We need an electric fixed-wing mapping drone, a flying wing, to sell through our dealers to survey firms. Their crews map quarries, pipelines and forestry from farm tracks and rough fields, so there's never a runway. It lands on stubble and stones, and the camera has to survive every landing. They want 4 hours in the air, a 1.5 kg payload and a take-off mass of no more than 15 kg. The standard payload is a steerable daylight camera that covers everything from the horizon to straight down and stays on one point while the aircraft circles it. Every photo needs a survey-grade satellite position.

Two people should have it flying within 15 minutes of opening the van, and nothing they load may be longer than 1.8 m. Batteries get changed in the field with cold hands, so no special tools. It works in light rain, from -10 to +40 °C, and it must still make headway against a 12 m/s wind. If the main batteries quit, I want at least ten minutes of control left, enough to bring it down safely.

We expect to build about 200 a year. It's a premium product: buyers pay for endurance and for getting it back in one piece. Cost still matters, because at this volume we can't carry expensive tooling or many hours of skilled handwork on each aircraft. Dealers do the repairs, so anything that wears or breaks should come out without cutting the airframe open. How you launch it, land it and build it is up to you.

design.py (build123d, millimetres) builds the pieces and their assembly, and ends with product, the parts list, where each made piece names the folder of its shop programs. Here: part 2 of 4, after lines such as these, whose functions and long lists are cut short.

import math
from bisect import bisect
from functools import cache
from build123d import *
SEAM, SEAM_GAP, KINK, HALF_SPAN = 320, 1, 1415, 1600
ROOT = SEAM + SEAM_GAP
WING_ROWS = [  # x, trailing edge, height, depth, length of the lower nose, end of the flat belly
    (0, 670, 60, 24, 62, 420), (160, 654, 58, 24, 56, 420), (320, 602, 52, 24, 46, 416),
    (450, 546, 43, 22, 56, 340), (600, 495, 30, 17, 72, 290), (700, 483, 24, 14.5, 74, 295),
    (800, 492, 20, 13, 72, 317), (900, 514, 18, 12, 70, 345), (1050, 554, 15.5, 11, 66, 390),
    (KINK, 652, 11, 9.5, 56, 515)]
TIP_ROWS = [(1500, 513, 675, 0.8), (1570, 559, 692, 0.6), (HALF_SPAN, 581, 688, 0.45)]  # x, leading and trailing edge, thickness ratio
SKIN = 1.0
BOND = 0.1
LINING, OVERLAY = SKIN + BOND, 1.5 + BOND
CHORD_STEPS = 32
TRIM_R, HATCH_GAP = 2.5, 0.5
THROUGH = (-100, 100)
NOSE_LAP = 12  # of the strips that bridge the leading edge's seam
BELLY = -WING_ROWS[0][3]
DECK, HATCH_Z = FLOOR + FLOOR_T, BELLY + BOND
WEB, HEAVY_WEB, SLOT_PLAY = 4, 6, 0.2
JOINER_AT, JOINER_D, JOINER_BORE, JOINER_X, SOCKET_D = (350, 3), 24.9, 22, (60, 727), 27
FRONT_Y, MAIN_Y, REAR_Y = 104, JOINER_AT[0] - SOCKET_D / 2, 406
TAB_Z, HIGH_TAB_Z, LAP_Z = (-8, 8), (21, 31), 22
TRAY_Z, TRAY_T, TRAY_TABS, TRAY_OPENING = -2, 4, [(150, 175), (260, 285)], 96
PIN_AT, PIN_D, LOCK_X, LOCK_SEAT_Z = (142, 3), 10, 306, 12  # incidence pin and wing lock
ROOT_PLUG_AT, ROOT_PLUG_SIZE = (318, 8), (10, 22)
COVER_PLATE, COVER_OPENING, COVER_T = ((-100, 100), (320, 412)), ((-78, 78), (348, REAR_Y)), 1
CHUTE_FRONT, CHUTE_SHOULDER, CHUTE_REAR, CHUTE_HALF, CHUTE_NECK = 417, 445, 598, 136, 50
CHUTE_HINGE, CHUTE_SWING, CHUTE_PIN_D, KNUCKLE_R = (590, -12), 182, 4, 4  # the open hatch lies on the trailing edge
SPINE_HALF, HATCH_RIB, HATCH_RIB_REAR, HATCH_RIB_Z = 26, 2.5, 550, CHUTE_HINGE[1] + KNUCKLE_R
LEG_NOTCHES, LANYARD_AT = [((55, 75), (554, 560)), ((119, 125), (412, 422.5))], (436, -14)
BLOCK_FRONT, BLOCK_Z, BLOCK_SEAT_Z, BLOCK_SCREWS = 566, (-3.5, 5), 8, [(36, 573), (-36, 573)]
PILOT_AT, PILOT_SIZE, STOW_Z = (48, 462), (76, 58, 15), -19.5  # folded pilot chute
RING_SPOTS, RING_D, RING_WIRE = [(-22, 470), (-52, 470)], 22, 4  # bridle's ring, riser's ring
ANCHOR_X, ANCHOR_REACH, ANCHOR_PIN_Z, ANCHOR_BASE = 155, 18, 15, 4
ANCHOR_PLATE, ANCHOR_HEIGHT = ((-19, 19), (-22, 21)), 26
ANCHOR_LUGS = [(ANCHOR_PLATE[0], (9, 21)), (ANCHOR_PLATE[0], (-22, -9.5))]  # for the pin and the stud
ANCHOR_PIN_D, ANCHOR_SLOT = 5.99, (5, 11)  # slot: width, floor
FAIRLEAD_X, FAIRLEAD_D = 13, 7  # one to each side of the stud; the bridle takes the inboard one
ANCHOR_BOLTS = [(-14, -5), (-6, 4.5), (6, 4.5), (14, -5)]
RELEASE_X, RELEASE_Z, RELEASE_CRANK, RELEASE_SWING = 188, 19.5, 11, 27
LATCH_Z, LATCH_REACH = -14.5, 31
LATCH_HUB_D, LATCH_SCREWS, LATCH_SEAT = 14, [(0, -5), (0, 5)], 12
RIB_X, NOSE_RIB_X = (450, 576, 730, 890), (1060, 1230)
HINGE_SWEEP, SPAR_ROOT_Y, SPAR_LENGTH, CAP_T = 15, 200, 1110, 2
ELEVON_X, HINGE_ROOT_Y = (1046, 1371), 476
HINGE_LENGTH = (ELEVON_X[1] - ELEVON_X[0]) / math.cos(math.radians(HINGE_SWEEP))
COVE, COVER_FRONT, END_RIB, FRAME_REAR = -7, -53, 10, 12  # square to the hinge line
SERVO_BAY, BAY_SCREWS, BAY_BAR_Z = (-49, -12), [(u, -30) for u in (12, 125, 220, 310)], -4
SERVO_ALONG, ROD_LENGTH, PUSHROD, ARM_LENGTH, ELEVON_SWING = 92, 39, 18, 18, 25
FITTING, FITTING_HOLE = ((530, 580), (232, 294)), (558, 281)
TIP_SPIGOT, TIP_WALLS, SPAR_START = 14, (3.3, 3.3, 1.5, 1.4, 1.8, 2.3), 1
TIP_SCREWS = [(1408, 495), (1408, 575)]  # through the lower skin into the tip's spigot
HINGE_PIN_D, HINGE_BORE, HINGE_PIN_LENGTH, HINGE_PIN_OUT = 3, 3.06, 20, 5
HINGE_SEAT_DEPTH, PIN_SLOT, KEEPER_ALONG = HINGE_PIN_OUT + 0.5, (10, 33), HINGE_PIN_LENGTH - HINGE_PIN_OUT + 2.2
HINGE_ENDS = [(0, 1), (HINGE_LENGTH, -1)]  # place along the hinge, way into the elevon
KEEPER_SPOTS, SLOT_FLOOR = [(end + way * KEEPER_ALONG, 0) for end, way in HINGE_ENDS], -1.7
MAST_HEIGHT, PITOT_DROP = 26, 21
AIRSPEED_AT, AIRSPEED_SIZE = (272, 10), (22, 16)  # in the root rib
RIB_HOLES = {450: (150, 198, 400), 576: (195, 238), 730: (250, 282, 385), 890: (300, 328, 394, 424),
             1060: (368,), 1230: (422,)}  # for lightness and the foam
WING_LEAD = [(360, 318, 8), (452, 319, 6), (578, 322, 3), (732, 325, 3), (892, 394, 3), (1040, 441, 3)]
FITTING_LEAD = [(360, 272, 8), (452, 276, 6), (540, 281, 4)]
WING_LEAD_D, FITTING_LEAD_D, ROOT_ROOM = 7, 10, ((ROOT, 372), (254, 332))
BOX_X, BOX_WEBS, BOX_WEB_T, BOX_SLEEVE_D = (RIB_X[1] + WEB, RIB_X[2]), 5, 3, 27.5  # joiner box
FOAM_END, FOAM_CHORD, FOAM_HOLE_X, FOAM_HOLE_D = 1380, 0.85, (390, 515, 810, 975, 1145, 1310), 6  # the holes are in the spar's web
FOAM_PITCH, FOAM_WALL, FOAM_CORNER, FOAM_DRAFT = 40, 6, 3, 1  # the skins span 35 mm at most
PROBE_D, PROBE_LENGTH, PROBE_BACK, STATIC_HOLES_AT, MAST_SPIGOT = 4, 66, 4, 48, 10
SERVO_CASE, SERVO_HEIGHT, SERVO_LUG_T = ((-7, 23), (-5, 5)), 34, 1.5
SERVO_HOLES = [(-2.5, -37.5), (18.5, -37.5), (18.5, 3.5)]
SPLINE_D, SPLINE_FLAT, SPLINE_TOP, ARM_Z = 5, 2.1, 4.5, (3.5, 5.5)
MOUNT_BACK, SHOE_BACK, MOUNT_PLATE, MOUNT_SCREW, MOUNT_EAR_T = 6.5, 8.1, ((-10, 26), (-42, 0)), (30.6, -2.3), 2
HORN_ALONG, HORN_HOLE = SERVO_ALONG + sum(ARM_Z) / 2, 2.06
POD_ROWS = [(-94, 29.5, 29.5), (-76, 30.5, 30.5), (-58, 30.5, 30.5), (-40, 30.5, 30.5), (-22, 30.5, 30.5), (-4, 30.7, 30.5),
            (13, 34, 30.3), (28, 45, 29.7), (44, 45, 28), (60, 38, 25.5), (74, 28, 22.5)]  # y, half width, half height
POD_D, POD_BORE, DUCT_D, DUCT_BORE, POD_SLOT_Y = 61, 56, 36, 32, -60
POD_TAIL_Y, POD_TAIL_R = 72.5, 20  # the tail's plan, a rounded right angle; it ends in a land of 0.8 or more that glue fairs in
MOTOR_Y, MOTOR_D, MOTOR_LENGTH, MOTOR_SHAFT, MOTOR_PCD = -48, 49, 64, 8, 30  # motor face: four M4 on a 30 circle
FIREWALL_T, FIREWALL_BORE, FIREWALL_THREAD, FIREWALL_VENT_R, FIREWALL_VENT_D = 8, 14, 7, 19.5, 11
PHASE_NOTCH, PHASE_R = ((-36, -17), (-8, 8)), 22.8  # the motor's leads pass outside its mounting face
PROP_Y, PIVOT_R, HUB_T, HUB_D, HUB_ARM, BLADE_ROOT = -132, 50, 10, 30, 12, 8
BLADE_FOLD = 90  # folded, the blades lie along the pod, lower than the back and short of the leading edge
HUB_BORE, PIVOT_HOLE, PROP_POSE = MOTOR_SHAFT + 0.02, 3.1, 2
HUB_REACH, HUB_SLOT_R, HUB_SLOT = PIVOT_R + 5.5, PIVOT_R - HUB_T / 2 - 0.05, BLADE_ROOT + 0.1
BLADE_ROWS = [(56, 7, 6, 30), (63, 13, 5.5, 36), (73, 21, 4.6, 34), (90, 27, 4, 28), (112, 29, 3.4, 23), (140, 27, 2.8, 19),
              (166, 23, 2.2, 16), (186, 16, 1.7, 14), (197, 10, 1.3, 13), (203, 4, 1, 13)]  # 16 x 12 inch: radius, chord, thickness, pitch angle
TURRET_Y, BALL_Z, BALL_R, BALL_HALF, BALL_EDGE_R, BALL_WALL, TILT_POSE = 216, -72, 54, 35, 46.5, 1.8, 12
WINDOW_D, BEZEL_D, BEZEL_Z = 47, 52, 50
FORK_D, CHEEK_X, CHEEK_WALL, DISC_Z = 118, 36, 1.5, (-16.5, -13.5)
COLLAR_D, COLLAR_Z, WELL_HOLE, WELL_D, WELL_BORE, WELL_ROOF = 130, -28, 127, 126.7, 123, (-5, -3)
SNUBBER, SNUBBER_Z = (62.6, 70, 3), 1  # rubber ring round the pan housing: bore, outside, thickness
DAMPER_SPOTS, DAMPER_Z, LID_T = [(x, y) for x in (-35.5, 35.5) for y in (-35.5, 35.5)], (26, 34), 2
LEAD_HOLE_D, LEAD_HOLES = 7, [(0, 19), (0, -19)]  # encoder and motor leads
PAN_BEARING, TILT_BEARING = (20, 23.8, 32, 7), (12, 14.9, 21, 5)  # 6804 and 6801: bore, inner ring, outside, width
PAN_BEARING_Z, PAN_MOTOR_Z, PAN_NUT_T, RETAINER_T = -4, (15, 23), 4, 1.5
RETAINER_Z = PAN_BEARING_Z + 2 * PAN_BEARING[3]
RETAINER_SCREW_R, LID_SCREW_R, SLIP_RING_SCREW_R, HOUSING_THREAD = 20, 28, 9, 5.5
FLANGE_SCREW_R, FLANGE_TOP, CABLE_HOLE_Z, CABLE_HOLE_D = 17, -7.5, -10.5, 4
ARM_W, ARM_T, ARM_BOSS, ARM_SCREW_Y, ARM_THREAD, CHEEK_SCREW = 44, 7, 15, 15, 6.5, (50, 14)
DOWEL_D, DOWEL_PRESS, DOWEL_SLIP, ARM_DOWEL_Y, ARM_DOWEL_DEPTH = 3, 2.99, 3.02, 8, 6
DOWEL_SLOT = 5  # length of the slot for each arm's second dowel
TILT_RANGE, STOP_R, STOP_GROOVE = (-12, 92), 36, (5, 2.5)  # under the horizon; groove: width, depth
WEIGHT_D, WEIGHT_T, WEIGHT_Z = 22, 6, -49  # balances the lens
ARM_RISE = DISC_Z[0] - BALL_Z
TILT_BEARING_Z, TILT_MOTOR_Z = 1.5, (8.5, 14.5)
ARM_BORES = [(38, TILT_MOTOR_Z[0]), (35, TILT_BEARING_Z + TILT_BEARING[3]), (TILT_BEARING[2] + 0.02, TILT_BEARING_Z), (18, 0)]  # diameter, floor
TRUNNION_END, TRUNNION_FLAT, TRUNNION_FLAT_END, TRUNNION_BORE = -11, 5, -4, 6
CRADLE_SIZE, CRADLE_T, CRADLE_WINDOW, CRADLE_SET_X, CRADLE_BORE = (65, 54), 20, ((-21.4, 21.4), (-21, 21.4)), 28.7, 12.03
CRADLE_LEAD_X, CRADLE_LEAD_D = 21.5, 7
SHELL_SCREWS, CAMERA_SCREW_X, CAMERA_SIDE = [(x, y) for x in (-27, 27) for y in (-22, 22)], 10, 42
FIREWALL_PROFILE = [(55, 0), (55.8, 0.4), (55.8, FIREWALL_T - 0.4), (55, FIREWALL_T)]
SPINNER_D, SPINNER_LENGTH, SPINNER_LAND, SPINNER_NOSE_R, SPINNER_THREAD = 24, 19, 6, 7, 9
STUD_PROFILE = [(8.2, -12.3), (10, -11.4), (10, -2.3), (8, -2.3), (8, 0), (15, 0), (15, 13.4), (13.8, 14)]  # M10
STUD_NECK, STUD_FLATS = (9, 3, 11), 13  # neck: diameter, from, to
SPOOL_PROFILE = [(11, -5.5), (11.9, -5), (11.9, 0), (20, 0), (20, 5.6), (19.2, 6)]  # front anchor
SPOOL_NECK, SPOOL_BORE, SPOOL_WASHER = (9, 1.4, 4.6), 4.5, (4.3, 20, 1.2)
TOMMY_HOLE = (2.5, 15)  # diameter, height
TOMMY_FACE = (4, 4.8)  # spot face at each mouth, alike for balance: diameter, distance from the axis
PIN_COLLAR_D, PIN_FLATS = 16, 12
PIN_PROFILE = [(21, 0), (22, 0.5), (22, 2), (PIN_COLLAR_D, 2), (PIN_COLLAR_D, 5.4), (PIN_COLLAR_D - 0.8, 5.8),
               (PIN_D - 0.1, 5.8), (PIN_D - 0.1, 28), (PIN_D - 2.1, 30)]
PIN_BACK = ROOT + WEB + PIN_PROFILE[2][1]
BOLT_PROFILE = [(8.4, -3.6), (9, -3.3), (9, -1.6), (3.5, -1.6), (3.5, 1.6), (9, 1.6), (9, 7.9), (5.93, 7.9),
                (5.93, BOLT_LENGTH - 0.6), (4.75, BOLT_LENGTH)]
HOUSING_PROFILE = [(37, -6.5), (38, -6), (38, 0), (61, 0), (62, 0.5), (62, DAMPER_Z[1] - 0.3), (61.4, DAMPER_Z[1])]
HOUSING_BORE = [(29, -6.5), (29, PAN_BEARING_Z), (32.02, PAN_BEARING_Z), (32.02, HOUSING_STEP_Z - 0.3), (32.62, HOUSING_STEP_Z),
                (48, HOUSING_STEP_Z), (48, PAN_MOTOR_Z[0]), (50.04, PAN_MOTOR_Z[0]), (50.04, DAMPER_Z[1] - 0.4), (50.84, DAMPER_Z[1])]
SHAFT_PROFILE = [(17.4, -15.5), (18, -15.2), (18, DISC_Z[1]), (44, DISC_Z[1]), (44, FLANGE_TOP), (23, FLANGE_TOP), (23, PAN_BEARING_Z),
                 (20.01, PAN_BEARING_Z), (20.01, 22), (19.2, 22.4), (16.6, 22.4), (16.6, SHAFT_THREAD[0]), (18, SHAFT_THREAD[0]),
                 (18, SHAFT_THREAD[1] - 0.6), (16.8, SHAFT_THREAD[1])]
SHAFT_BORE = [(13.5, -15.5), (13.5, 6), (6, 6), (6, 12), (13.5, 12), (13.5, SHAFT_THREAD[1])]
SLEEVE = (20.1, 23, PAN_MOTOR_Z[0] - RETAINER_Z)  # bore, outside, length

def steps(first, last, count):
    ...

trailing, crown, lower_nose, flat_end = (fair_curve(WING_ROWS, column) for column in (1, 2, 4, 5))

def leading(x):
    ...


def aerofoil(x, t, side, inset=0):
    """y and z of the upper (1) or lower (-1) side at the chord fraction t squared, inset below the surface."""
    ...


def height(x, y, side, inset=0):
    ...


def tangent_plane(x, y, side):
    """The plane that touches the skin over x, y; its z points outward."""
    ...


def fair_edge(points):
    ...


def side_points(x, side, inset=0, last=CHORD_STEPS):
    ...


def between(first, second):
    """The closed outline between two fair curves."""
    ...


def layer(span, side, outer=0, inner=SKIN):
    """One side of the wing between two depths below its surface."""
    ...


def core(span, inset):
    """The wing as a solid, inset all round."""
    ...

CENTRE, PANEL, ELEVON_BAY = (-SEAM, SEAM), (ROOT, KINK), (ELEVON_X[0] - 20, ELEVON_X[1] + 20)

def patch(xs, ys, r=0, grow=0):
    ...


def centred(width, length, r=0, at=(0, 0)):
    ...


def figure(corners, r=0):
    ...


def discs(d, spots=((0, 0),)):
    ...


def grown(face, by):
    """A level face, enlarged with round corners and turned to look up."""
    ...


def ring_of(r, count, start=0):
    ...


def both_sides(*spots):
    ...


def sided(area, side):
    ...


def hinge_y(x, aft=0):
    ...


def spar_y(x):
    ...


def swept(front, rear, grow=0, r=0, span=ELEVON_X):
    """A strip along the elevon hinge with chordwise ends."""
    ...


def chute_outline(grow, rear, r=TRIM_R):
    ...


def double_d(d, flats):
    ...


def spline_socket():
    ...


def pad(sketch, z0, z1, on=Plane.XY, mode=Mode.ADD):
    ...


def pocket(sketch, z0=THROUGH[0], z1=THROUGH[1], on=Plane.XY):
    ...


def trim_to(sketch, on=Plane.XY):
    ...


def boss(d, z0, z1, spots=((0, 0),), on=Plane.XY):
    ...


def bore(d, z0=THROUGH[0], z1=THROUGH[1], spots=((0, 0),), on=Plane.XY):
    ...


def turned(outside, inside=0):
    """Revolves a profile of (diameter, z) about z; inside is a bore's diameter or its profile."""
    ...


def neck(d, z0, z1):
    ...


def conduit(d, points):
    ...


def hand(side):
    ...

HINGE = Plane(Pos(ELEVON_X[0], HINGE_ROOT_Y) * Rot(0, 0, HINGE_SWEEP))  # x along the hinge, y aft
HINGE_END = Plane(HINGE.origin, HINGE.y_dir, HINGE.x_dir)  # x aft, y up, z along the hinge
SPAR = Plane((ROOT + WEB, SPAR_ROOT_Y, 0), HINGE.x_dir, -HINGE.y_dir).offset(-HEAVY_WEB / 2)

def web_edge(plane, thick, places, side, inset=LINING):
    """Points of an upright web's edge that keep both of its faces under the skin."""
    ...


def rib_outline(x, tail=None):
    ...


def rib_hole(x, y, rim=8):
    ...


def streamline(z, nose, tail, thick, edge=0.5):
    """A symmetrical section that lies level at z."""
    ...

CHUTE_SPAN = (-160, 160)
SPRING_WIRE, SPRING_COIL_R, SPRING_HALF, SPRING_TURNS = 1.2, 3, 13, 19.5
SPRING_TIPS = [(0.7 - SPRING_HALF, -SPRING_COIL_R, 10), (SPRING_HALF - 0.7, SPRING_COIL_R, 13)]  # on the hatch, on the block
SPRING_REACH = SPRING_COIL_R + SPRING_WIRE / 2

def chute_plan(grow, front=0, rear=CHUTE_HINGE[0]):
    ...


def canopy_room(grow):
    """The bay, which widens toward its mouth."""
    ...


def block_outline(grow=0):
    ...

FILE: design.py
def make_hinge_block():
    """Comes out with the hatch"""
    hinge = CHUTE_HINGE[0]
    with BuildPart() as block:
        pad(block_outline(), BELLY, BLOCK_Z[1])
        add(core(CHUTE_SPAN, 0), mode=Mode.INTERSECT)
        boss(2 * KNUCKLE_R, -CHUTE_NECK, CHUTE_NECK, [CHUTE_HINGE], Plane.YZ)
        pocket(patch(CHUTE_SPAN, (CHUTE_FRONT, hinge - KNUCKLE_R - 0.5)), z1=BLOCK_Z[0])
        pocket(patch((-SPINE_HALF, SPINE_HALF), (CHUTE_FRONT, hinge + KNUCKLE_R), grow=0.4), z1=BLOCK_Z[0])
        pocket(patch((-SPRING_HALF - 4, SPRING_HALF + 4), (hinge - 15, hinge + SPRING_REACH)))
        bore(CHUTE_PIN_D + 0.2, spots=[CHUTE_HINGE], on=Plane.YZ)
        bore(4, BLOCK_Z[1] - 7, spots=BLOCK_SCREWS)
    return block.part


def make_parachute_hatch():
    hinge, shoulder, spring_room = CHUTE_HINGE[0], CHUTE_HINGE[0] - KNUCKLE_R - 1.2, SPRING_HALF + 0.5
    with BuildPart() as doubler:
        add(layer(CHUTE_SPAN, -1, SKIN / 2, 1.8))
        trim_to(chute_outline(-5, shoulder - 0.5, 1.5))
    with BuildPart() as ribs:  # a rim, a spine and the hinge's root
        pad(chute_plan(-6.5, rear=HATCH_RIB_REAR) - chute_plan(-6.5 - HATCH_RIB, rear=HATCH_RIB_REAR - HATCH_RIB), BELLY - 1, HATCH_RIB_Z)
        pad(patch((-HATCH_RIB / 2, HATCH_RIB / 2), (CHUTE_FRONT + 8, HATCH_RIB_REAR - 1)), BELLY - 1, HATCH_RIB_Z)
        pad(patch((-SPINE_HALF, SPINE_HALF), (HATCH_RIB_REAR - 1, hinge)), BELLY - 1, HATCH_RIB_Z)
        add(core(CHUTE_SPAN, 0.7 * SKIN), mode=Mode.INTERSECT)
    with BuildPart() as hatch:
        add(layer(CHUTE_SPAN, -1))
        trim_to(chute_outline(0, shoulder, 1.5) + patch((-SPINE_HALF, SPINE_HALF), (BLOCK_FRONT, hinge)))
        add(doubler.part)
        add(ribs.part)
        for knuckle in ((-SPINE_HALF, -spring_room), (spring_room, SPINE_HALF)):
            boss(2 * KNUCKLE_R, *knuckle, [CHUTE_HINGE], Plane.YZ)
        pad(patch((-8, 8), (CHUTE_FRONT + 1, CHUTE_FRONT + 14), 2), BELLY - COVER_T - 0.3, BELLY + 0.6)  # the latch bears here
        pad(patch((-SPRING_HALF - 3, 5 - SPRING_HALF), (hinge - 8.5, hinge - SPRING_REACH)), HATCH_RIB_Z - 1, CHUTE_HINGE[1] + SPRING_TIPS[0][2] + 1)
        pocket(patch((-spring_room, spring_room), (hinge - SPRING_REACH, CHUTE_REAR)))
        for notch in LEG_NOTCHES:  # open to the edge, so that the bridle falls clear
            for side in (1, -1):
                pocket(patch(*sided(notch, side), 2))
        bore(4, -HATCH_RIB, HATCH_RIB, [LANYARD_AT], Plane.YZ)
        bore(CHUTE_PIN_D + 0.3, -CHUTE_NECK, CHUTE_NECK, [CHUTE_HINGE], Plane.YZ)
    return hatch.part


def make_parachute():
    """The packed canopy in its bag"""
    with BuildPart() as pack:
        add(core(CHUTE_SPAN, 1.9))
        add(canopy_room(-5), mode=Mode.INTERSECT)
        pocket(chute_plan(0) - chute_plan(-10.5, rear=HATCH_RIB_REAR - 4), z1=HATCH_RIB_Z + 0.1)
        pocket(patch((-HATCH_RIB, HATCH_RIB), (CHUTE_FRONT, CHUTE_REAR)), z1=HATCH_RIB_Z + 0.1)
        pocket(centred(*PILOT_SIZE[:2], 10, PILOT_AT), z1=STOW_Z + PILOT_SIZE[2])
        bore(RING_D + RING_WIRE + 0.2, z1=STOW_Z + RING_WIRE, spots=RING_SPOTS)
    return pack.part


def make_pilot_chute():
    """Folded in the mouth of the bag"""
    with BuildPart() as pilot:
        pad(centred(*PILOT_SIZE[:2], 10), 0, PILOT_SIZE[2])
        fillet(pilot.edges().group_by(Axis.Z)[0], 3)
    return pilot.part


def make_bridle_ring():
    with BuildPart() as ring:
        Torus(RING_D / 2, RING_WIRE / 2)
    return ring.part


def make_hatch_spring():
    """A torsion spring about x, wound up 200 degrees as it sits, where it gives 180 N mm"""
    first, last = (tip[0] for tip in SPRING_TIPS)
    coil = Plane((first, 0, 0), (0, -1, 0), (1, 0, 0)) * Edge.make_helix((last - first) / SPRING_TURNS, last - first, SPRING_COIL_R)
    with BuildPart() as spring:
        sweep(Plane(coil @ 0, z_dir=coil % 0) * discs(SPRING_WIRE), coil, is_frenet=True)
        for x, y, z in SPRING_TIPS:
            boss(SPRING_WIRE - 0.1, -0.3, z, [(x, y)])
    return spring.part


def make_latch():
    """In the servo's frame: the hub is screwed to the horn and passes the cover; the finger lies along y."""
    face = LATCH_Z - BELLY + COVER_T + 0.3
    with BuildPart() as latch:
        with BuildSketch(Plane.XY.offset(face)):
            Circle(8.5)
            add(figure([(-7, 0), (-4, 4 - LATCH_REACH), (4, 4 - LATCH_REACH), (7, 0)]))
            add(discs(8, [(0, 4 - LATCH_REACH)]))
        extrude(amount=4)
        chamfer(latch.edges().group_by(Axis.Z)[0], 0.6)
        boss(LATCH_HUB_D, ARM_Z[1], face)
        bore(4.4, z1=ARM_Z[1] + 2.5)
        bore(2.3, spots=LATCH_SCREWS)
        bore(4.2, LATCH_SEAT, spots=LATCH_SCREWS)
    return latch.part


def make_latch_horn():
    with BuildPart() as horn:
        boss(LATCH_HUB_D, 1, ARM_Z[1])
        pocket(spline_socket(), 0, SPLINE_TOP)
        bore(2.2)
        bore(2, spots=LATCH_SCREWS)
    return horn.part


def make_servo_mount():
    """Slides into its shoe along the servo's shaft"""
    with BuildPart() as mount:
        pad(patch(*MOUNT_PLATE, 1) + patch((14, 23), (-2, 8), 2), SERVO_CASE[1][1], MOUNT_BACK, Plane.XZ)
        boss(5.6, SERVO_LUG_T / 2, MOUNT_BACK, SERVO_HOLES, Plane.XZ)
        pad(patch((SERVO_CASE[0][1] + 0.4, MOUNT_SCREW[0] + 4), (-MOUNT_BACK, 2)), -MOUNT_EAR_T, 0)
        bore(1.7, spots=SERVO_HOLES, on=Plane.XZ)
        bore(3.4, spots=[MOUNT_SCREW])
    return mount.part


def make_mount_shoe():
    """Glued to the rear bulkhead; its lips take the servo's torque"""
    (x0, x1), (bottom, _) = MOUNT_PLATE
    with BuildPart() as shoe:
        pad(patch((x0 - 2.5, x1 + 2.5), (-SHOE_BACK, -2.8)), bottom, -MOUNT_EAR_T)
        pad(patch((x1 + 0.2, MOUNT_SCREW[0] + 4.4), (-SHOE_BACK, 2.5)), -12, -MOUNT_EAR_T)
        pocket(patch((x0 - 0.2, x1 + 0.2), (-MOUNT_BACK, SERVO_CASE[1][0] + 0.25)))
        pocket(patch((SERVO_CASE[0][0] - 0.4, SERVO_CASE[0][1] + 0.4), (-MOUNT_BACK, 0)))
        bore(4, -10, spots=[MOUNT_SCREW])
    return shoe.part


def make_anchor():
    """Hard point for a rear leg of the bridle and the launch stud; its back lies on z = 0"""
    with BuildPart() as anchor:
        pad(patch(*ANCHOR_PLATE), 0, ANCHOR_BASE)
        for lug in ANCHOR_LUGS:
            pad(patch(*lug), ANCHOR_BASE, ANCHOR_HEIGHT)
        bore(4.5, spots=ANCHOR_BOLTS)
        for spot in both_sides((FAIRLEAD_X, ANCHOR_PIN_Z)):
            pocket(centred(ANCHOR_SLOT[0], 14, at=spot), ANCHOR_SLOT[1])
        bore(ANCHOR_PIN_D, spots=[(ANCHOR_PIN_Z, ANCHOR_REACH)], on=Plane.YZ)
        bore(STUD_PROFILE[1][0], 0, spots=[(0, ANCHOR_REACH)], on=Plane.XZ)
        bore(FAIRLEAD_D, 0, spots=both_sides((FAIRLEAD_X, ANCHOR_REACH)), on=Plane.XZ)
    return anchor.part


def make_front_anchor():
    """A spool on the longeron, round which a front leg of the bridle is hitched"""
    with BuildPart() as spool:
        turned(SPOOL_PROFILE, SPOOL_BORE)
        neck(*SPOOL_NECK)
    return spool.part


def make_launch_stud():
    """A fork of the carriage pushes on its neck, and the head keeps it in the fork."""
    with BuildPart() as stud:
        turned(STUD_PROFILE)
        neck(*STUD_NECK)
        for side in (1, -1):
            pocket(patch((side * STUD_FLATS / 2, side * 10), (-10, 10)), STUD_NECK[2])
    return stud.part


def make_release_bolt():
    with BuildPart() as bolt:
        turned(BOLT_PROFILE)
    return bolt.part


def crossing(passing, cut):
    """Width of the slot in a web of thickness cut for one that passes at the spar's sweep."""
    sweep = math.radians(HINGE_SWEEP)
    return passing / math.cos(sweep) + cut * math.tan(sweep) + SLOT_PLAY


def make_root_rib():
    with BuildPart() as rib:
        pad(rib_outline(ROOT), 0, WEB)
        pocket(centred(crossing(HEAVY_WEB, WEB), TAB_Z[1] - TAB_Z[0] + SLOT_PLAY, at=(spar_y(ROOT + WEB / 2), 0)))
        bore(JOINER_D + SLOT_PLAY, spots=[JOINER_AT])
        pocket(Pos(*PIN_AT) * Rot(0, 0, 90) * double_d(PIN_COLLAR_D + 0.1, PIN_FLATS + 0.1))
        pocket(centred(*(size + SLOT_PLAY for size in AIRSPEED_SIZE), 3, AIRSPEED_AT))
        pocket(centred(*(size + SLOT_PLAY for size in ROOT_PLUG_SIZE), at=ROOT_PLUG_AT))
    return rib.part


def rib_holes(x):
    return [rib_hole(x, y, 11 if x < JOINER_X[1] else 6) for y in RIB_HOLES[x]]


def make_rib(x):
    at, width = spar_y(x + WEB / 2), crossing(HEAVY_WEB, WEB)
    cap = min(height(x + w, at + v, 1, LINING) for w in (0, WEB) for v in (-width / 2, width / 2)) - CAP_T - BOND
    with BuildPart() as rib:
        pad(rib_outline(x, hinge_y(x, COVER_FRONT - END_RIB - 0.2) if x in NOSE_RIB_X else None), 0, WEB)
        pocket(patch((0, leading(x + WEB) + NOSE_LAP + SLOT_PLAY), THROUGH))
        for zs in ((THROUGH[0], 0), (cap, THROUGH[1])):
            pocket(patch((at - width / 2, at + width / 2), zs))
        if x < JOINER_X[1]:
            bore(JOINER_D + SLOT_PLAY, spots=[JOINER_AT])
        for hole in rib_holes(x):
            pocket(hole)
        for d, way in ((WING_LEAD_D, WING_LEAD), (FITTING_LEAD_D, FITTING_LEAD)):
            for along, *spot in way:
                if x < along < x + WEB:
                    bore(d, spots=[tuple(spot)])
    return rib.part


def box_plan(span, rear=None):
    """From the spar's rear face to just behind the joiner, or a strip of that width along the face."""
    face = [(x, spar_y(x) + HEAVY_WEB / 2 / math.cos(math.radians(HINGE_SWEEP)) + BOND) for x in span]
    return figure(face + [(x, y + rear if rear else JOINER_AT[0] + 20) for x, y in reversed(face)])


def make_joiner_box(side):
    """Sleeves the joiner's end, sets its depth, and ties it to the spar, two ribs and both skins."""
    with BuildPart() as box:
        for x in steps(BOX_X[0], BOX_X[1] - BOX_WEB_T, BOX_WEBS - 1):
            pad(box_plan((x, x + BOX_WEB_T)), -30, 40)
        pad(box_plan(BOX_X, 2), -30, 40)
        add(core((BOX_X[0] - 20, BOX_X[1] + 20), LINING), mode=Mode.INTERSECT)
        boss(BOX_SLEEVE_D, BOX_X[0], JOINER_X[1], [JOINER_AT], Plane.YZ)
        bore(JOINER_D + SLOT_PLAY, BOX_X[0], JOINER_X[1], [JOINER_AT], Plane.YZ)
        conduit(WING_LEAD_D, WING_LEAD[2:4])
        hand(side)
    return box.part


def make_joiner():
    length = JOINER_X[1] - JOINER_X[0]
    with BuildPart() as tube:
        turned([(JOINER_D - 1.6, 0), (JOINER_D, 2), (JOINER_D, length - 2), (JOINER_D - 1.6, length)], JOINER_BORE)
    return tube.part


def make_spar_socket():
    inside, length = JOINER_D + 0.1, 2 * ROOT
    with BuildPart() as tube:
        turned([(SOCKET_D, 0), (SOCKET_D, length)], [(inside + 0.8, 0), (inside, 1), (inside, length - 1), (inside + 0.8, length)])
    return tube.part


def foam_holes():
    return discs(FOAM_HOLE_D, [((x - ROOT - WEB) / math.cos(math.radians(HINGE_SWEEP)), 2) for x in FOAM_HOLE_X])


def foam_plan(rim=0):
    """Short of the nose strips, the trailing edge's glue, the elevon's frame, the joiner box and the root's plugs."""
    places = steps(ROOT + WEB + rim, FOAM_END - rim, 16)
    front = [(x, leading(x) + NOSE_LAP + SLOT_PLAY + rim) for x in places]
    rear = [(x, leading(x) + FOAM_CHORD * (trailing(x) - leading(x)) - rim) for x in places]
    rooms = [swept(COVER_FRONT - END_RIB, 120, END_RIB), box_plan(BOX_X), patch(*ROOT_ROOM)]
    return figure(front + rear[::-1]) - [grown(room.face(), rim + BOND) for room in rooms]


@cache
def foam_lattice():
    """Webs along the spar and flanges on the ribs, between pockets that draw from the chord plane."""
    rim, depth = FOAM_WALL + FOAM_CORNER, WING_ROWS[2][2]
    ribs = [patch((x, x + WEB), (0, 700), grow=rim) for x in RIB_X + NOSE_RIB_X]
    webs = [Pos(ROOT + WEB, SPAR_ROOT_Y) * Rot(0, 0, HINGE_SWEEP)
            * centred(3 * SPAR_LENGTH, rim + FOAM_CORNER if k else HEAVY_WEB + 2 * rim, at=(0, k * FOAM_PITCH)) for k in range(-2, 9)]
    pockets = [face for face in (foam_plan(rim) - ribs - webs).faces() if face.area > 3 * face.outer_wire().length]
    mouths = [grown(face, FOAM_CORNER + depth * math.tan(math.radians(FOAM_DRAFT))) for face in pockets]
    with BuildPart() as cores:
        extrude([Pos(0, 0, -depth) * mouth for mouth in mouths], depth, dir=(0, 0, 1), taper=FOAM_DRAFT)
        mirror(about=Plane.XY)
    with BuildPart() as lattice:
        add(core(PANEL, LINING))
        trim_to(foam_plan())
        add(cores.part, mode=Mode.SUBTRACT)
    return lattice.part


def make_wing_foam(side):
    """Rigid polyurethane, moulded round the panel's frame"""
    with BuildPart() as foam:
        add(foam_lattice())
        for x in RIB_X + NOSE_RIB_X:
            pocket(patch((0, 700), THROUGH) - rib_holes(x), x, x + WEB, Plane.YZ)
        pocket(patch((-10, SPAR_LENGTH), THROUGH) - foam_holes(), 0, HEAVY_WEB, SPAR)
        bore(JOINER_D, ROOT, BOX_X[0], [JOINER_AT], Plane.YZ)
        bore(PIN_PROFILE[1][0], ROOT, PIN_BACK, [PIN_AT], Plane.YZ)
        conduit(WING_LEAD_D, WING_LEAD)
        conduit(FITTING_LEAD_D, FITTING_LEAD)
        pocket(centred(30, 14, 5, (FITTING_HOLE[0] - 8, FITTING_HOLE[1])), z1=11)
        hand(side)
    return foam.part


def make_tail_rib(x):
    """Closes the wing beside the elevon."""
    with BuildPart() as rib:
        pad(rib_outline(x, hinge_y(x, 48)), 0, WEB)
        trim_to(patch((hinge_y(x + WEB, FRAME_REAR + BOND), trailing(x)), THROUGH))
    return rib.part


def spar_edge(side, below):
    return [(s, z - side * below) for s, z in web_edge(SPAR, HEAVY_WEB, steps(SPAR_START, SPAR_LENGTH, 30), side)]


def make_spar_web():
    with BuildPart() as web:
        with BuildSketch():
            add(Face(between(spar_edge(-1, CAP_T + BOND), spar_edge(1, CAP_T + BOND))))
            add(patch((SPAR_START - WEB, 10), TAB_Z))
            for x in RIB_X + NOSE_RIB_X:
                along = (x - ROOT - WEB / 2) / math.cos(math.radians(HINGE_SWEEP))
                add(centred(crossing(WEB, HEAVY_WEB), 100, at=(along, 50)), mode=Mode.SUBTRACT)
            add(foam_holes(), mode=Mode.SUBTRACT)
        extrude(amount=HEAVY_WEB)
    return web.part


def make_spar_cap(side):
    """A straight carbon strip as it lies on the web's edge."""
    with BuildPart() as cap:
        pad(Face(between(spar_edge(side, 0), spar_edge(side, CAP_T))), 0, HEAVY_WEB)
    return cap.part


def make_incidence_pin():
    with BuildPart() as pin:
        turned(PIN_PROFILE)
        for side in (1, -1):  # flats clock the lock screw's thread in the root rib
            pocket(patch((side * PIN_FLATS / 2, side * 12), (-12, 12)), PIN_PROFILE[2][1])
        bore(4, spots=[(0, PIN_BACK - LOCK_X)], on=Plane.YZ)
    return pin.part


def tip_section(row, inset=0, short=0):
    x, nose, tail, ratio = row
    stretch = (tail - nose) / (trailing(KINK) - leading(KINK))
    return Face(between(*([(x, nose + (y - leading(KINK)) * stretch, z * ratio)
                           for _, y, z in side_points(KINK, side, inset, CHORD_STEPS - short)[short:]] for side in (1, -1))))


def make_wing_tip(side):
    root = (KINK + BOND, leading(KINK), trailing(KINK), 1)
    back = -HINGE.x_dir * (TIP_SPIGOT + 1)
    mouth = (KINK + back.X, root[1] + back.Y, root[2] + back.Y, 1)
    shoulder, end = ([a + share * (b - a) for a, b in zip(*rows)] for rows, share in (((root, TIP_ROWS[0]), 0.15), (TIP_ROWS[1:], 0.85)))
    hollow = zip((mouth, root, shoulder, *TIP_ROWS[:-1], end), TIP_WALLS)
    with BuildPart() as tip:
        loft([tip_section(row) for row in (root, *TIP_ROWS)], ruled=True)
        extrude(tip_section(root, LINING, 2), TIP_SPIGOT, dir=-HINGE.x_dir)
        loft([tip_section(row, wall, 4) for row, wall in hollow], ruled=True, mode=Mode.SUBTRACT)
        for spot in TIP_SCREWS:
            seat = tangent_plane(*spot, -1)
            boss(6, -7.5, -2, on=seat)
            bore(1.7, -8, 0, on=seat)
        hand(side)
    return tip.part


def make_elevon_frame(side):
    """Rear web, end ribs with the hinge pins' seats, and the ledge and bars for the servo cover."""
    with BuildPart() as frame:
        add(core(ELEVON_BAY, LINING))
        trim_to(swept(COVER_FRONT - END_RIB, FRAME_REAR, END_RIB))
        pocket(swept(SERVO_BAY[1] + 2.5, 90))
        pocket(swept(*SERVO_BAY, -4))
        pocket(swept(-70, SERVO_BAY[1], -4), BAY_BAR_Z - 1)
        for along, _ in BAY_SCREWS:
            pad(patch((along - 3.5, along + 3.5), (SERVO_BAY[0] - 5, SERVO_BAY[1] + 1)), BAY_BAR_Z - 1.5, BAY_BAR_Z + 5, HINGE)
        bore(8.6, z1=BAY_BAR_Z, spots=BAY_SCREWS, on=HINGE)
        bore(1.7, spots=BAY_SCREWS, on=HINGE)
        for end, way in HINGE_ENDS:
            boss(6.5, *sorted((end - 10 * way, end + 0.8 * way)), on=HINGE_END)
        bore(HINGE_BORE, -HINGE_SEAT_DEPTH, HINGE_LENGTH + HINGE_SEAT_DEPTH, on=HINGE_END)
        bore(9, -30, 2, [(-32, 3)], HINGE_END)  # servo lead
        hand(side)
    return frame.part


def make_servo_cover(side):
    posts = [(SERVO_ALONG + z, x - ROD_LENGTH) for x, z in SERVO_HOLES]
    with BuildPart() as seats:
        pad(patch((SERVO_ALONG - SERVO_HEIGHT, SERVO_ALONG), [x - ROD_LENGTH for x in SERVO_CASE[0]]), -15, SERVO_CASE[1][0], HINGE)
        boss(5.6, -15, -SERVO_LUG_T / 2, posts, HINGE)
        boss(8, -15, BAY_BAR_Z, BAY_SCREWS, HINGE)
        add(core(ELEVON_BAY, SKIN / 2), mode=Mode.INTERSECT)
    with BuildPart() as cover:
        add(layer(ELEVON_BAY, -1))
        trim_to(swept(COVER_FRONT + 0.4, COVE, -0.4, TRIM_R))
        add(seats.part)
        bore(1.7, -6.5, spots=posts, on=HINGE)
        bore(2.5, spots=BAY_SCREWS, on=HINGE)
        bore(5, z1=BAY_BAR_Z - 1.5, spots=BAY_SCREWS, on=HINGE)
        hand(side)
    return cover.part


def elevon_section(x):
    start = math.sqrt((hinge_y(x) - leading(x)) / (trailing(x) - leading(x)))
    upper, lower = ([(x, *aerofoil(x, t, side)) for t in steps(start, 1, 8)] for side in (1, -1))
    nose = Edge.make_three_point_arc(lower[0], (x, hinge_y(x, -7.4), 0), upper[0])
    return Face(Wire([fair_edge(upper), Edge.make_line(upper[-1], lower[-1]), fair_edge(lower), nose]))


def make_elevon(side):
    horn_x = HINGE.from_local_coords((HORN_ALONG, 0)).X
    cells = [(ELEVON_X[0] + 19, horn_x - 9), (horn_x + 3, horn_x + 104), (horn_x + 106, ELEVON_X[1] - 19)]
    with BuildPart() as hollow:
        add(core(ELEVON_BAY, SKIN))
        trim_to(swept(0.5, 52))
        boss(11, 0, HINGE_LENGTH, on=HINGE_END)
        trim_to(Sketch([swept(-10, 60, span=cell).face() for cell in cells]))
        for end, _ in HINGE_ENDS:
            pocket(patch((end - PIN_SLOT[1] - 1.5, end + PIN_SLOT[1] + 1.5), (-10, 3.8)), on=HINGE)
    with BuildPart() as elevon:
        loft([elevon_section(x) for x in steps(ELEVON_X[0] + 1.3, ELEVON_X[1] - 2.8, 4)])
        boss(6.5, 1.2, HINGE_LENGTH - 1.2, on=HINGE_END)
        for end, way in HINGE_ENDS:  # each pin slides back into its slot once the keeper screw is out
            pocket(centred(2.4, 20, at=(end, 0)), on=HINGE)
            pocket(patch([end + way * along for along in PIN_SLOT], (-2.3, 2.3), 0.6), SLOT_FLOOR, on=HINGE)
            bore(HINGE_BORE, end - PIN_SLOT[0] - 1, end + PIN_SLOT[0] + 1, on=HINGE_END)
        bore(1.7, z1=0, spots=KEEPER_SPOTS, on=HINGE)
        with BuildSketch(HINGE_END.offset(HORN_ALONG)):  # horn
            add(figure([(1, 3), (22, 3), (2.4, ARM_LENGTH + 1.5), (-2.8, ARM_LENGTH - 0.8)]))
            add(discs(6.4, [(0, ARM_LENGTH)]))
            add(discs(HORN_HOLE, [(0, ARM_LENGTH)]), mode=Mode.SUBTRACT)
        extrude(amount=0.9, both=True)
        add(hollow.part, mode=Mode.SUBTRACT)
        outlets = [((x - ELEVON_X[0]) / math.cos(math.radians(HINGE_SWEEP)), 0) for a, b in cells for x in (a + 22, b - 22)]
        bore(5, 0, 10, outlets, Plane(HINGE.origin, HINGE.x_dir, -HINGE.y_dir))  # powder outlets
        hand(side)
    return elevon.part

def make_rod_fairing(side):
    """A hood over the servo arm, open aft"""
    def hood(wall):
        with BuildPart() as solid:
            with BuildSketch(HINGE_END.offset(HORN_ALONG)):
                with BuildLine():
                    nose = Spline((-76 + 2 * wall, 10), (-46, 25 - wall), tangents=((1, 0.9), (1, 0)))
                    Polyline(nose @ 1, (-16 + wall, 25 - wall), (-16 + wall, 5), (-76 + 2 * wall, 5), nose @ 0)
                make_face()
            extrude(amount=7.5 - wall, both=True)
            fillet([e for e in solid.edges() if e.center().Z > 16 and e.length > 20], 4 - wall)
        return solid.part

    with BuildPart() as fairing:
        add(hood(0))
        add(hood(1.5), mode=Mode.SUBTRACT)
        add(core(ELEVON_BAY, -BOND), mode=Mode.SUBTRACT)
        hand(side)
    return fairing.part


FITTING_Z = round(height(*FITTING_HOLE, -1) - 3.5, 1)


def make_fitting_plate(side):
    """Carries the pitot mast on the right and the lamp on the left."""
    with BuildPart() as plate:
        pad(patch(*FITTING, 4), FITTING_Z, FITTING_Z + 10)
        chamfer(plate.edges().group_by(Axis.Z)[0], 1)
        add(core((510, 600), -1.5 * BOND), mode=Mode.SUBTRACT)
        bore(MAST_SPIGOT + 0.2, spots=[FITTING_HOLE])
        hand(side)
    return plate.part


def make_pitot_mast():
    with BuildPart() as mast:
        loft([streamline(0, -34, 12, 17, 2), streamline(-MAST_HEIGHT * 0.7, -28, 12, 16, 2), streamline(-MAST_HEIGHT, -22, 11, 11, 1.5)])
        boss(MAST_SPIGOT, 0, 3)
        bore(6.6, -PITOT_DROP - 2.5)
        bore(PROBE_D + 0.2, 0, 40, [(0, -PITOT_DROP)], Plane.XZ)
    return mast.part


def make_pitot_tube():
    """Total pressure comes down the middle, static pressure from four side holes down the jacket"""
    with BuildPart() as probe:
        turned([(PROBE_D, 0), (PROBE_D, PROBE_LENGTH - 3), (2, PROBE_LENGTH)], 1.2)
        pocket(discs(3.2) - discs(2), 0, STATIC_HOLES_AT + 2)
        for x, y in ring_of(1, 4):
            bore(0.6, 1.3, PROBE_D, on=Plane((0, 0, STATIC_HOLES_AT), z_dir=(x, y, 0)))
    return probe.part


# ---- Nose ----
FIREWALL_VENTS = ring_of(FIREWALL_VENT_R, 4, -90)[:3]
FIREWALL_SCREWS = [Plane((x, MOTOR_Y + FIREWALL_T / 2, z), z_dir=(x, 0, z)) for x, z in ring_of(POD_D / 2 - 0.4, 4, 45)]


def pod_plan():
    half = [(POD_D, POD_ROWS[0][0] - POD_TAIL_R), (POD_D, POD_TAIL_Y - POD_D)]
    return figure([*half, (0, POD_TAIL_Y), *((-x, y) for x, y in reversed(half))], POD_TAIL_R)


def make_nose_pod():
    forward = Plane.XZ
    with BuildPart() as pod:
        for y, half_width, half_height in POD_ROWS:
            with BuildSketch(forward.offset(-y)):
                with BuildLine():
                    add(Edge.make_spline([Vector(half_width * c, half_height * s) for c, s in ring_of(1, 24, 90)],
                                         periodic=True, parameters=list(range(25))))
                make_face()
        loft()
        add(core((-70, 70), -BOND), mode=Mode.SUBTRACT)
        trim_to(pod_plan())
        boss(DUCT_D, -FRONT_Y, 0, on=forward)  # carries the thrust to the bulkhead
        bore(POD_BORE, -MOTOR_Y - FIREWALL_T, on=forward)
        loft([forward.offset(-y) * discs(d) for y, d in ((MOTOR_Y, 52), (-4, 52), (18, DUCT_BORE), (FRONT_Y + 1, DUCT_BORE))],
             ruled=True, mode=Mode.SUBTRACT)
        pad(discs(DUCT_D) & patch(THROUGH, (TRAY_Z - 1, DUCT_D)), -FRONT_Y, 2 - FRONT_Y, forward)  # turns air and rain under the tray
        pocket(patch((52, 96), (-8, 8), 5), -20, 20, Plane.YZ)  # cooling air
        pocket(centred(17, 8, 3.5, (0, POD_SLOT_Y)), z1=0)
        bore(5, z1=0, spots=[(0, 14)])  # drain
        for seat in FIREWALL_SCREWS:
            bore(3.4, -4, 2, on=seat)
            bore(7, 0, 2, on=seat)
    return pod.part


def make_firewall():
    with BuildPart() as wall:
        turned(FIREWALL_PROFILE, FIREWALL_BORE)
        with PolarLocations(MOTOR_PCD / 2, 4, 45):
            Hole(4.5 / 2)
        bore(FIREWALL_VENT_D, spots=FIREWALL_VENTS)
        pocket(patch(*PHASE_NOTCH, 4))
        for x, y in ring_of(FIREWALL_PROFILE[1][0] / 2, 4, 45):
            bore(3, -FIREWALL_THREAD, 1, on=Plane((x, y, FIREWALL_T / 2), z_dir=(x, y, 0)))
    return wall.part


def make_firewall_bush():
    """Lines the notch for the motor's leads"""
    with BuildPart() as bush:
        pad(patch(*PHASE_NOTCH, 4) - patch(*PHASE_NOTCH, 4, -0.7), 0, FIREWALL_T)
        trim_to(discs(FIREWALL_PROFILE[0][0]))
    return bush.part


HUB_Z = MOTOR_Y - PROP_Y  # in the motor's frame
SHAFT_FLAT, SHAFT_END = MOTOR_SHAFT / 2 - 0.5, HUB_Z + HUB_T / 2 + 8


def make_motor_stator():
    with BuildPart() as stator:
        turned([(40, 0), (MOTOR_D, 4), (MOTOR_D, 8), (40, 8), (40, 52)], MOTOR_SHAFT + 0.04)
        with BuildSketch(Plane.XY.offset(10)):
            with PolarLocations(19, 12):
                Rectangle(6, 2)
        extrude(amount=42, mode=Mode.SUBTRACT)
        bore(4, 0, 7.5, ring_of(MOTOR_PCD / 2, 4, 45))
    return stator.part


def make_motor_rotor():
    with BuildPart() as rotor:
        turned([(MOTOR_D, 9), (MOTOR_D, MOTOR_LENGTH - 5), (MOTOR_D - 8, MOTOR_LENGTH), (16, MOTOR_LENGTH), (16, HUB_Z - HUB_T / 2)])
        bore(41, z1=MOTOR_LENGTH - 6)
        boss(12, 52.05, MOTOR_LENGTH)
        boss(MOTOR_SHAFT, 1, SHAFT_END)
        bore(9, spots=ring_of(14, 6, 30))
        pocket(patch((-5, 5), (-6, -SHAFT_FLAT)), HUB_Z - 4, HUB_Z + 4)
    return rotor.part


def hub_outline():
    with BuildSketch() as sketch:
        Circle(HUB_D / 2)
        with PolarLocations(HUB_REACH / 2, 3, 90):
            Rectangle(HUB_REACH, HUB_ARM)
        fillet([v for v in sketch.vertices() if abs(Vector(v).length - HUB_D / 2) < 0.01 and abs(v.Y) > 0.01], 8)
    return sketch.sketch


def hub_slots(r=1.6):
    with BuildSketch() as sketch:
        with PolarLocations(HUB_SLOT_R + 8, 3, 90):
            RectangleRounded(16, HUB_SLOT, r)
    return sketch.sketch


PIVOTS = [Rot(0, 0, 90 + 120 * k) * Pos(PIVOT_R, 0) for k in range(3)]  # x outward, y along the pivot


def make_hub():
    with BuildPart() as hub:
        pad(hub_outline(), -HUB_T / 2, HUB_T / 2)
        pocket(hub_slots())
        bore(HUB_BORE)
        bore(4, 0, HUB_D, on=Plane.XZ)  # set screw on the shaft's flat
        for pivot in PIVOTS:
            bore(PIVOT_HOLE, -HUB_ARM, HUB_ARM, on=Plane(pivot * Rot(90, 0, 0)))
    return hub.part


def spinner_shoulder():
    """Radius and height where the spinner's cone runs into its round nose."""
    rim, rise = SPINNER_D / 2, SPINNER_LENGTH - SPINNER_NOSE_R - SPINNER_LAND
    angle = math.acos(SPINNER_NOSE_R / math.hypot(rim, rise)) - math.atan2(rise, rim)
    return SPINNER_NOSE_R * math.cos(angle), SPINNER_LENGTH - SPINNER_NOSE_R * (1 - math.sin(angle))


def make_spinner():
    with BuildPart() as spinner:
        with BuildSketch(Plane.XZ):
            with BuildLine():
                Polyline((0, SPINNER_LENGTH), (0, 0), (SPINNER_D / 2, 0), (SPINNER_D / 2, SPINNER_LAND), spinner_shoulder())
                RadiusArc(spinner_shoulder(), (0, SPINNER_LENGTH), -SPINNER_NOSE_R)
            make_face()
        revolve(axis=Axis.Z)
        bore(MOTOR_SHAFT, 0, SPINNER_THREAD)
        for side in (1, -1):
            bore(TOMMY_FACE[0], *sorted((side * TOMMY_FACE[1], side * SPINNER_D)), [(0, TOMMY_HOLE[1])], Plane.YZ)
        bore(TOMMY_HOLE[0], spots=[(0, TOMMY_HOLE[1])], on=Plane.YZ)
    return spinner.part


def make_blade():
    """About its pivot: x outward, z forward. The root's two flats stop it open and folded."""
    r, fold = HUB_T / 2, math.radians(BLADE_FOLD)
    folded = Vector(-r * math.cos(fold), -r * math.sin(fold))
    heel = folded + Vector(math.sin(fold), -math.cos(fold)) * 4.5
    with BuildPart() as blade:
        with BuildSketch(Plane.XZ):
            with BuildLine():
                Polyline(folded, heel, (9, -4), (9, 4), (0, r), (-r, r), (-r, 0))
                RadiusArc((-r, 0), folded, -r)
            make_face()
        extrude(amount=BLADE_ROOT / 2, both=True)
        chamfer(blade.edges().filter_by(Plane.XZ), 1.3)
        for radius, chord, thick, pitch in BLADE_ROWS:
            with BuildSketch(Plane.YZ.offset(radius - PIVOT_R)):
                Ellipse(chord / 2, thick / 2, rotation=pitch)
        loft()
        bore(3.05, on=Plane.XZ)
    return blade.part


# ---- Turret ----
ARM_X = CHEEK_X + ARM_T / 2
CHEEK_SPOTS = both_sides(CHEEK_SCREW, (CHEEK_SCREW[0], -CHEEK_SCREW[1]))
ARM_SPOTS, DOWEL_SPOTS = (both_sides((ARM_X, y), (ARM_X, -y)) for y in (ARM_SCREW_Y, ARM_DOWEL_Y))
DOWEL_HOLE_SPOTS, DOWEL_SLOT_SPOTS = DOWEL_SPOTS[::2], DOWEL_SPOTS[1::2]


def make_turret_well():
    with BuildPart() as well:
        turned([(COLLAR_D - 2, COLLAR_Z), (COLLAR_D, COLLAR_Z + 1), (COLLAR_D, HATCH_Z), (WELL_D, HATCH_Z),
                (WELL_D, WELL_ROOF[1] - 0.8), (WELL_D - 1.6, WELL_ROOF[1])],
               [(WELL_BORE, COLLAR_Z), (WELL_BORE, WELL_ROOF[0]), (66, WELL_ROOF[0]), (66, WELL_ROOF[1])])
        boss(88, WELL_ROOF[1], 14)  # ring that ties the posts
        bore(85, WELL_ROOF[1])
        turned([(75, WELL_ROOF[1]), (75, SNUBBER_Z + SNUBBER[2])], 66)
        bore(SNUBBER[1] + 0.2, SNUBBER_Z)
        bore(8, WELL_ROOF[0], WELL_ROOF[1], CHEEK_SPOTS)  # the driver's way to the cheeks' screws
        boss(14, WELL_ROOF[1], DAMPER_Z[0], DAMPER_SPOTS)
        bore(4, DAMPER_Z[0] - 8, spots=DAMPER_SPOTS)
    return well.part


def make_pan_housing():
    with BuildPart() as housing:
        turned(HOUSING_PROFILE, HOUSING_BORE)
        bore(2.5, RETAINER_Z - HOUSING_THREAD, RETAINER_Z, ring_of(RETAINER_SCREW_R, 3))
        bore(2.5, DAMPER_Z[1] - HOUSING_THREAD, spots=ring_of(LID_SCREW_R, 4, 45))
    return housing.part


def make_pan_shaft():
    with BuildPart() as shaft:
        turned(SHAFT_PROFILE, SHAFT_BORE)
        bore(3, z1=FLANGE_TOP, spots=ring_of(FLANGE_SCREW_R, 4, 45))
        bore(CABLE_HOLE_D, spots=[(0, CABLE_HOLE_Z)], on=Plane.YZ)
    return shaft.part


def make_ring(inside, outside, length):
    with BuildPart() as ring:
        with BuildSketch():
            Circle(outside / 2)
            Circle(inside / 2, mode=Mode.SUBTRACT)
        extrude(amount=length)
    return ring.part


def make_snubber():
    return make_ring(*SNUBBER)


def make_rotor_sleeve():
    return make_ring(*SLEEVE)


def make_bearing_retainer():
    with BuildPart() as retainer:
        boss(47.4, 0, RETAINER_T)
        bore(29)
        with PolarLocations(RETAINER_SCREW_R, 3):
            Hole(2.9 / 2)
    return retainer.part


def make_damper_plate(tapped=True):
    side = 2 * DAMPER_SPOTS[-1][0] + 13
    with BuildPart() as plate:
        pad(centred(side, side, 6), 0, LID_T)
        bore(12.8)
        bore(3.4, spots=DAMPER_SPOTS)
        bore(2.9, spots=ring_of(LID_SCREW_R, 4, 45))
        bore(LEAD_HOLE_D, spots=LEAD_HOLES)
        if tapped:
            bore(2, spots=ring_of(SLIP_RING_SCREW_R, 3, 60))
    return plate.part


def dowel_slots():
    """A round hole places each arm and a slot clocks it, so the dowels' distance may scatter."""
    with BuildSketch() as sketch:
        with Locations(*DOWEL_SLOT_SPOTS):
            SlotOverall(DOWEL_SLOT, DOWEL_SLIP, rotation=90)
    return sketch.sketch


def make_fork_disc(reamed=True):
    with BuildPart() as disc:
        boss(FORK_D, 0, DISC_Z[1] - DISC_Z[0])
        bore(SHAFT_PROFILE[1][0] + 0.2)
        bore(3.4, spots=ring_of(FLANGE_SCREW_R, 4, 45) + ARM_SPOTS)
        bore(2.6, spots=CHEEK_SPOTS)
        if reamed:
            bore(DOWEL_SLIP, spots=DOWEL_HOLE_SPOTS)
            pocket(dowel_slots())
        for side in (1, -1):
            pocket(centred(10, 7, 3, (side * 50.5, 0)))  # leads
    return disc.part


def arm_outline():
    with BuildSketch() as sketch:
        Circle(ARM_W / 2)
        Rectangle(ARM_RISE, ARM_W, align=(Align.MIN, Align.CENTER))
    return sketch.sketch


def make_fork_arm():
    """About the tilt axis: z outward from its inner face, x up."""
    with BuildPart() as arm:
        pad(arm_outline(), 0, ARM_T)
        boss(ARM_W, ARM_T, ARM_BOSS)
        for d, floor in ARM_BORES:
            bore(d, floor)
        bore(3, ARM_RISE - ARM_THREAD, spots=[(y, ARM_T / 2) for y in (-ARM_SCREW_Y, ARM_SCREW_Y)], on=Plane.YZ)
        bore(DOWEL_PRESS, ARM_RISE - ARM_DOWEL_DEPTH, spots=[(y, ARM_T / 2) for y in (-ARM_DOWEL_Y, ARM_DOWEL_Y)], on=Plane.YZ)
        bore(DOWEL_PRESS, spots=[(STOP_R, 0)])
    return arm.part


def make_cheek():
    """In the fork arm's frame."""
    def dome(r):
        with BuildPart() as solid:
            with BuildSketch(Plane.XY.offset(-CHEEK_X)):
                with BuildLine():
                    Polyline((0, r), (ARM_RISE, r), (ARM_RISE, 0), (-r, 0))
                    RadiusArc((-r, 0), (0, r), r)
                make_face()
            revolve(axis=Axis((0, 0, -CHEEK_X), (1, 0, 0)))
            split(bisect_by=Plane.XY.offset(FORK_D / 2 - r))
        return solid.part

    screws = [(side * CHEEK_SCREW[1], CHEEK_SCREW[0] - CHEEK_X) for side in (1, -1)]
    with BuildPart() as cheek:
        add(dome(FORK_D / 2))
        add(dome(FORK_D / 2 - CHEEK_WALL), mode=Mode.SUBTRACT)
        for y, z in screws:
            pad(patch((y - 3.5, y + 3.5), (z - 3.5, FORK_D)) & discs(FORK_D - CHEEK_WALL, [(0, -CHEEK_X)]), ARM_RISE - 8, ARM_RISE, Plane.YZ)
        bore(1.7, ARM_RISE - 9, spots=screws, on=Plane.YZ)
        bore(ARM_W + 0.6, -1, 2)
        pocket(patch((0, ARM_RISE), (-ARM_W / 2, ARM_W / 2), grow=0.3), -1, 2)
    return cheek.part


def trunnion_profile(top):
    d, collar = TILT_BEARING[0], ARM_BORES[1][1]
    return [(d - 1, TRUNNION_END), (d + 0.01, TRUNNION_END + 0.5), (d + 0.01, collar), (14.5, collar), (14.5, TILT_MOTOR_Z[0]),
            (d - 0.04, TILT_MOTOR_Z[0]), (d - 0.04, top - 0.3), (d - 0.64, top)]


def make_trunnion(top):
    """In the fork arm's frame; its flat faces -x."""
    with BuildPart() as trunnion:
        turned(trunnion_profile(top), TRUNNION_BORE)
        pocket(patch((-10, -TRUNNION_FLAT), (-10, 10)), z1=TRUNNION_FLAT_END)
    return trunnion.part


def make_cradle():
    """About the ball's centre: x along the tilt axis, z along the line of sight."""
    with BuildPart() as cradle:
        pad(centred(*CRADLE_SIZE, 4), -CRADLE_T / 2, CRADLE_T / 2)
        pocket(patch(*CRADLE_WINDOW, 4.5))
        bore(3.4, spots=SHELL_SCREWS)
        bore(CRADLE_BORE, on=Plane.YZ)
        bore(CRADLE_LEAD_D, spots=both_sides((CRADLE_LEAD_X, 0)))  # the camera's lead turns aft here
        bore(3, z1=0, spots=both_sides((CRADLE_SET_X, 0)))
        bore(3.4, 0, spots=both_sides((CAMERA_SCREW_X, 0)), on=Plane.XZ)
    return cradle.part


def drum(wall):
    half, edge = BALL_HALF - wall, BALL_EDGE_R - wall * 0.7
    with BuildPart() as solid:
        with BuildSketch() as section:
            with BuildLine():
                Polyline((half, edge), (half, 0), (-half, 0), (-half, edge))
                ThreePointArc((-half, edge), (0, BALL_R - wall), (half, edge))
            make_face()
            fillet(section.vertices().group_by(Axis.Y)[-1], 3 - wall)
        revolve(axis=Axis.X)
    return solid.part


def stop_groove(wall=0):
    """The arc in the ball's side whose ends meet the fork's stop pin."""
    short = math.degrees((STOP_GROOVE[0] - DOWEL_D) / 2 / STOP_R)
    with BuildSketch() as sketch:
        with BuildLine(mode=Mode.PRIVATE):
            arc = CenterArc((0, 0), STOP_R, short - TILT_RANGE[1], TILT_RANGE[1] - TILT_RANGE[0] - 2 * short)
        SlotArc(arc, STOP_GROOVE[0] + 2 * wall)
    return sketch.sketch


def ball_half(way):
    floor = BALL_HALF - STOP_GROOVE[1]
    with BuildPart() as room:
        add(drum(BALL_WALL))
        bore(9, *sorted((way * CRADLE_T / 2, way * BALL_R)), SHELL_SCREWS)
        for side in (1, -1):
            pocket(stop_groove(1.5), *sorted((side * (floor - 1.3), side * BALL_R)), Plane.YZ)
    with BuildPart() as half:
        add(drum(0))
        add(room.part, mode=Mode.SUBTRACT)
        for side in (1, -1):
            pocket(stop_groove(), *sorted((side * floor, side * BALL_R)), Plane.YZ)
        split(bisect_by=Plane.XY, keep=Keep.TOP if way > 0 else Keep.BOTTOM)
        bore(TILT_BEARING[0] + 0.6, on=Plane.YZ)
    return half.part


def make_ball_front():
    with BuildPart() as shell:
        add(ball_half(1))
        boss(BEZEL_D, BEZEL_Z - 6, BEZEL_Z)
        bore(2 * BEZEL_D, BEZEL_Z)
        bore(WINDOW_D + 1, BEZEL_Z - 2.2)
        bore(WINDOW_D - 4, 30)
        bore(4, 0, CRADLE_T / 2 + 8, SHELL_SCREWS)
    return shell.part


SHELL_SEAT = -CRADLE_T / 2 - 4.5


def make_ball_rear():
    with BuildPart() as shell:
        add(ball_half(-1))
        boss(WEIGHT_D + 3, WEIGHT_Z - 3.3, WEIGHT_Z + WEIGHT_T)
        bore(WEIGHT_D + 0.2, WEIGHT_Z, 0)
        bore(3.4, spots=SHELL_SCREWS)
        bore(6.2, z1=SHELL_SEAT, spots=SHELL_SCREWS)
    return shell.part


def make_counterweight():
    with BuildPart() as weight:
        boss(WEIGHT_D, 0, WEIGHT_T)
    return weight.part


def make_window():
    with BuildPart() as window:
        boss(WINDOW_D, 0, 2)
    return window.part


def make_camera():
    with BuildPart() as camera:
        pad(centred(CAMERA_SIDE, CAMERA_SIDE, 5), -30, 26)
        boss(36, 26, BEZEL_Z - 4)
        bore(30, BEZEL_Z - 6)
        bore(3, CAMERA_SIDE / 2 - 5, spots=both_sides((CAMERA_SCREW_X, 0)), on=Plane.XZ)
    return camera.part


def make_frameless_stator(inside, outside, stack):
    """The lamination stack from z = 0, with its twelve coils."""
    with BuildPart() as stator:
        add(make_ring(inside, outside, stack))
        with BuildSketch(Plane.XY.offset(-1.5)):
            with PolarLocations((inside + outside) / 4 - 0.8, 12):
                RectangleRounded((outside - inside) / 2 - 3, inside / 5, 1)
        extrude(amount=stack + 3)
    return stator.part


def make_pan_nut():
    with BuildPart() as nut:
        add(make_ring(18, 28, PAN_NUT_T))
        trim_to(centred(25, 30))
    return nut.part


def make_slip_ring_body():
    with BuildPart() as body:
        turned([(12.5, -22), (12.5, 0), (24, 0), (24, 2)])
        bore(2.3, spots=ring_of(SLIP_RING_SCREW_R, 3, 60))
        bore(6, z1=-12)
    return body.part


def make_damper():
    with BuildPart() as damper:
        turned([(3, -5), (3, 0), (10, 0), (10, 1.5), (8.5, 4), (10, 6.5), (10, DAMPER_Z[1] - DAMPER_Z[0])])
        bore(3, 3)
    return damper.part


# ---- Bought units ----
def make_servo_case():
    (x0, x1), _ = SERVO_CASE
    with BuildPart() as case:
        pad(patch(*SERVO_CASE, 1), -SERVO_HEIGHT, 0)
        for lug in (((x0, x1), (-SERVO_HEIGHT - 7, -10)), ((x1 - 9, x1), (-10, 7))):
            pad(patch(*lug, 2), -SERVO_LUG_T / 2, SERVO_LUG_T / 2, Plane.XZ)
        bore(2.4, spots=SERVO_HOLES, on=Plane.XZ)
        bore(SPLINE_D + 0.05, -6)
    return case.part


def make_servo_output():
    with BuildPart() as output:
        boss(SPLINE_D, -6, 1)
        pad(spline_socket(), 1, SPLINE_TOP)
        bore(2, -1)
    return output.part


def make_servo_arm():
    with BuildPart() as arm:
        boss(8.5, 1, ARM_Z[1])
        pad(figure([(0, -3.5), (ARM_LENGTH, -2.5), (ARM_LENGTH, 2.5), (0, 3.5)]), *ARM_Z)
        boss(5, *ARM_Z, [(ARM_LENGTH, 0)])
        pocket(spline_socket(), 0, SPLINE_TOP)
        bore(2.2)
        bore(2.05, spots=[(ARM_LENGTH, 0)])
        bore(3.1, spots=[(RELEASE_CRANK, 0)])
    return arm.part


CLEVIS_THREAD = (9, 17)


def make_clevis():
    """Its pin lies along y and its rod along z."""
    with BuildPart() as clevis:
        pad(centred(5, 6, 1.2), -3, CLEVIS_THREAD[1])
        pocket(centred(10, 2.2), z1=CLEVIS_THREAD[0])
        bore(2.5, CLEVIS_THREAD[0])
        bore(2, on=Plane.XZ)
    return clevis.part
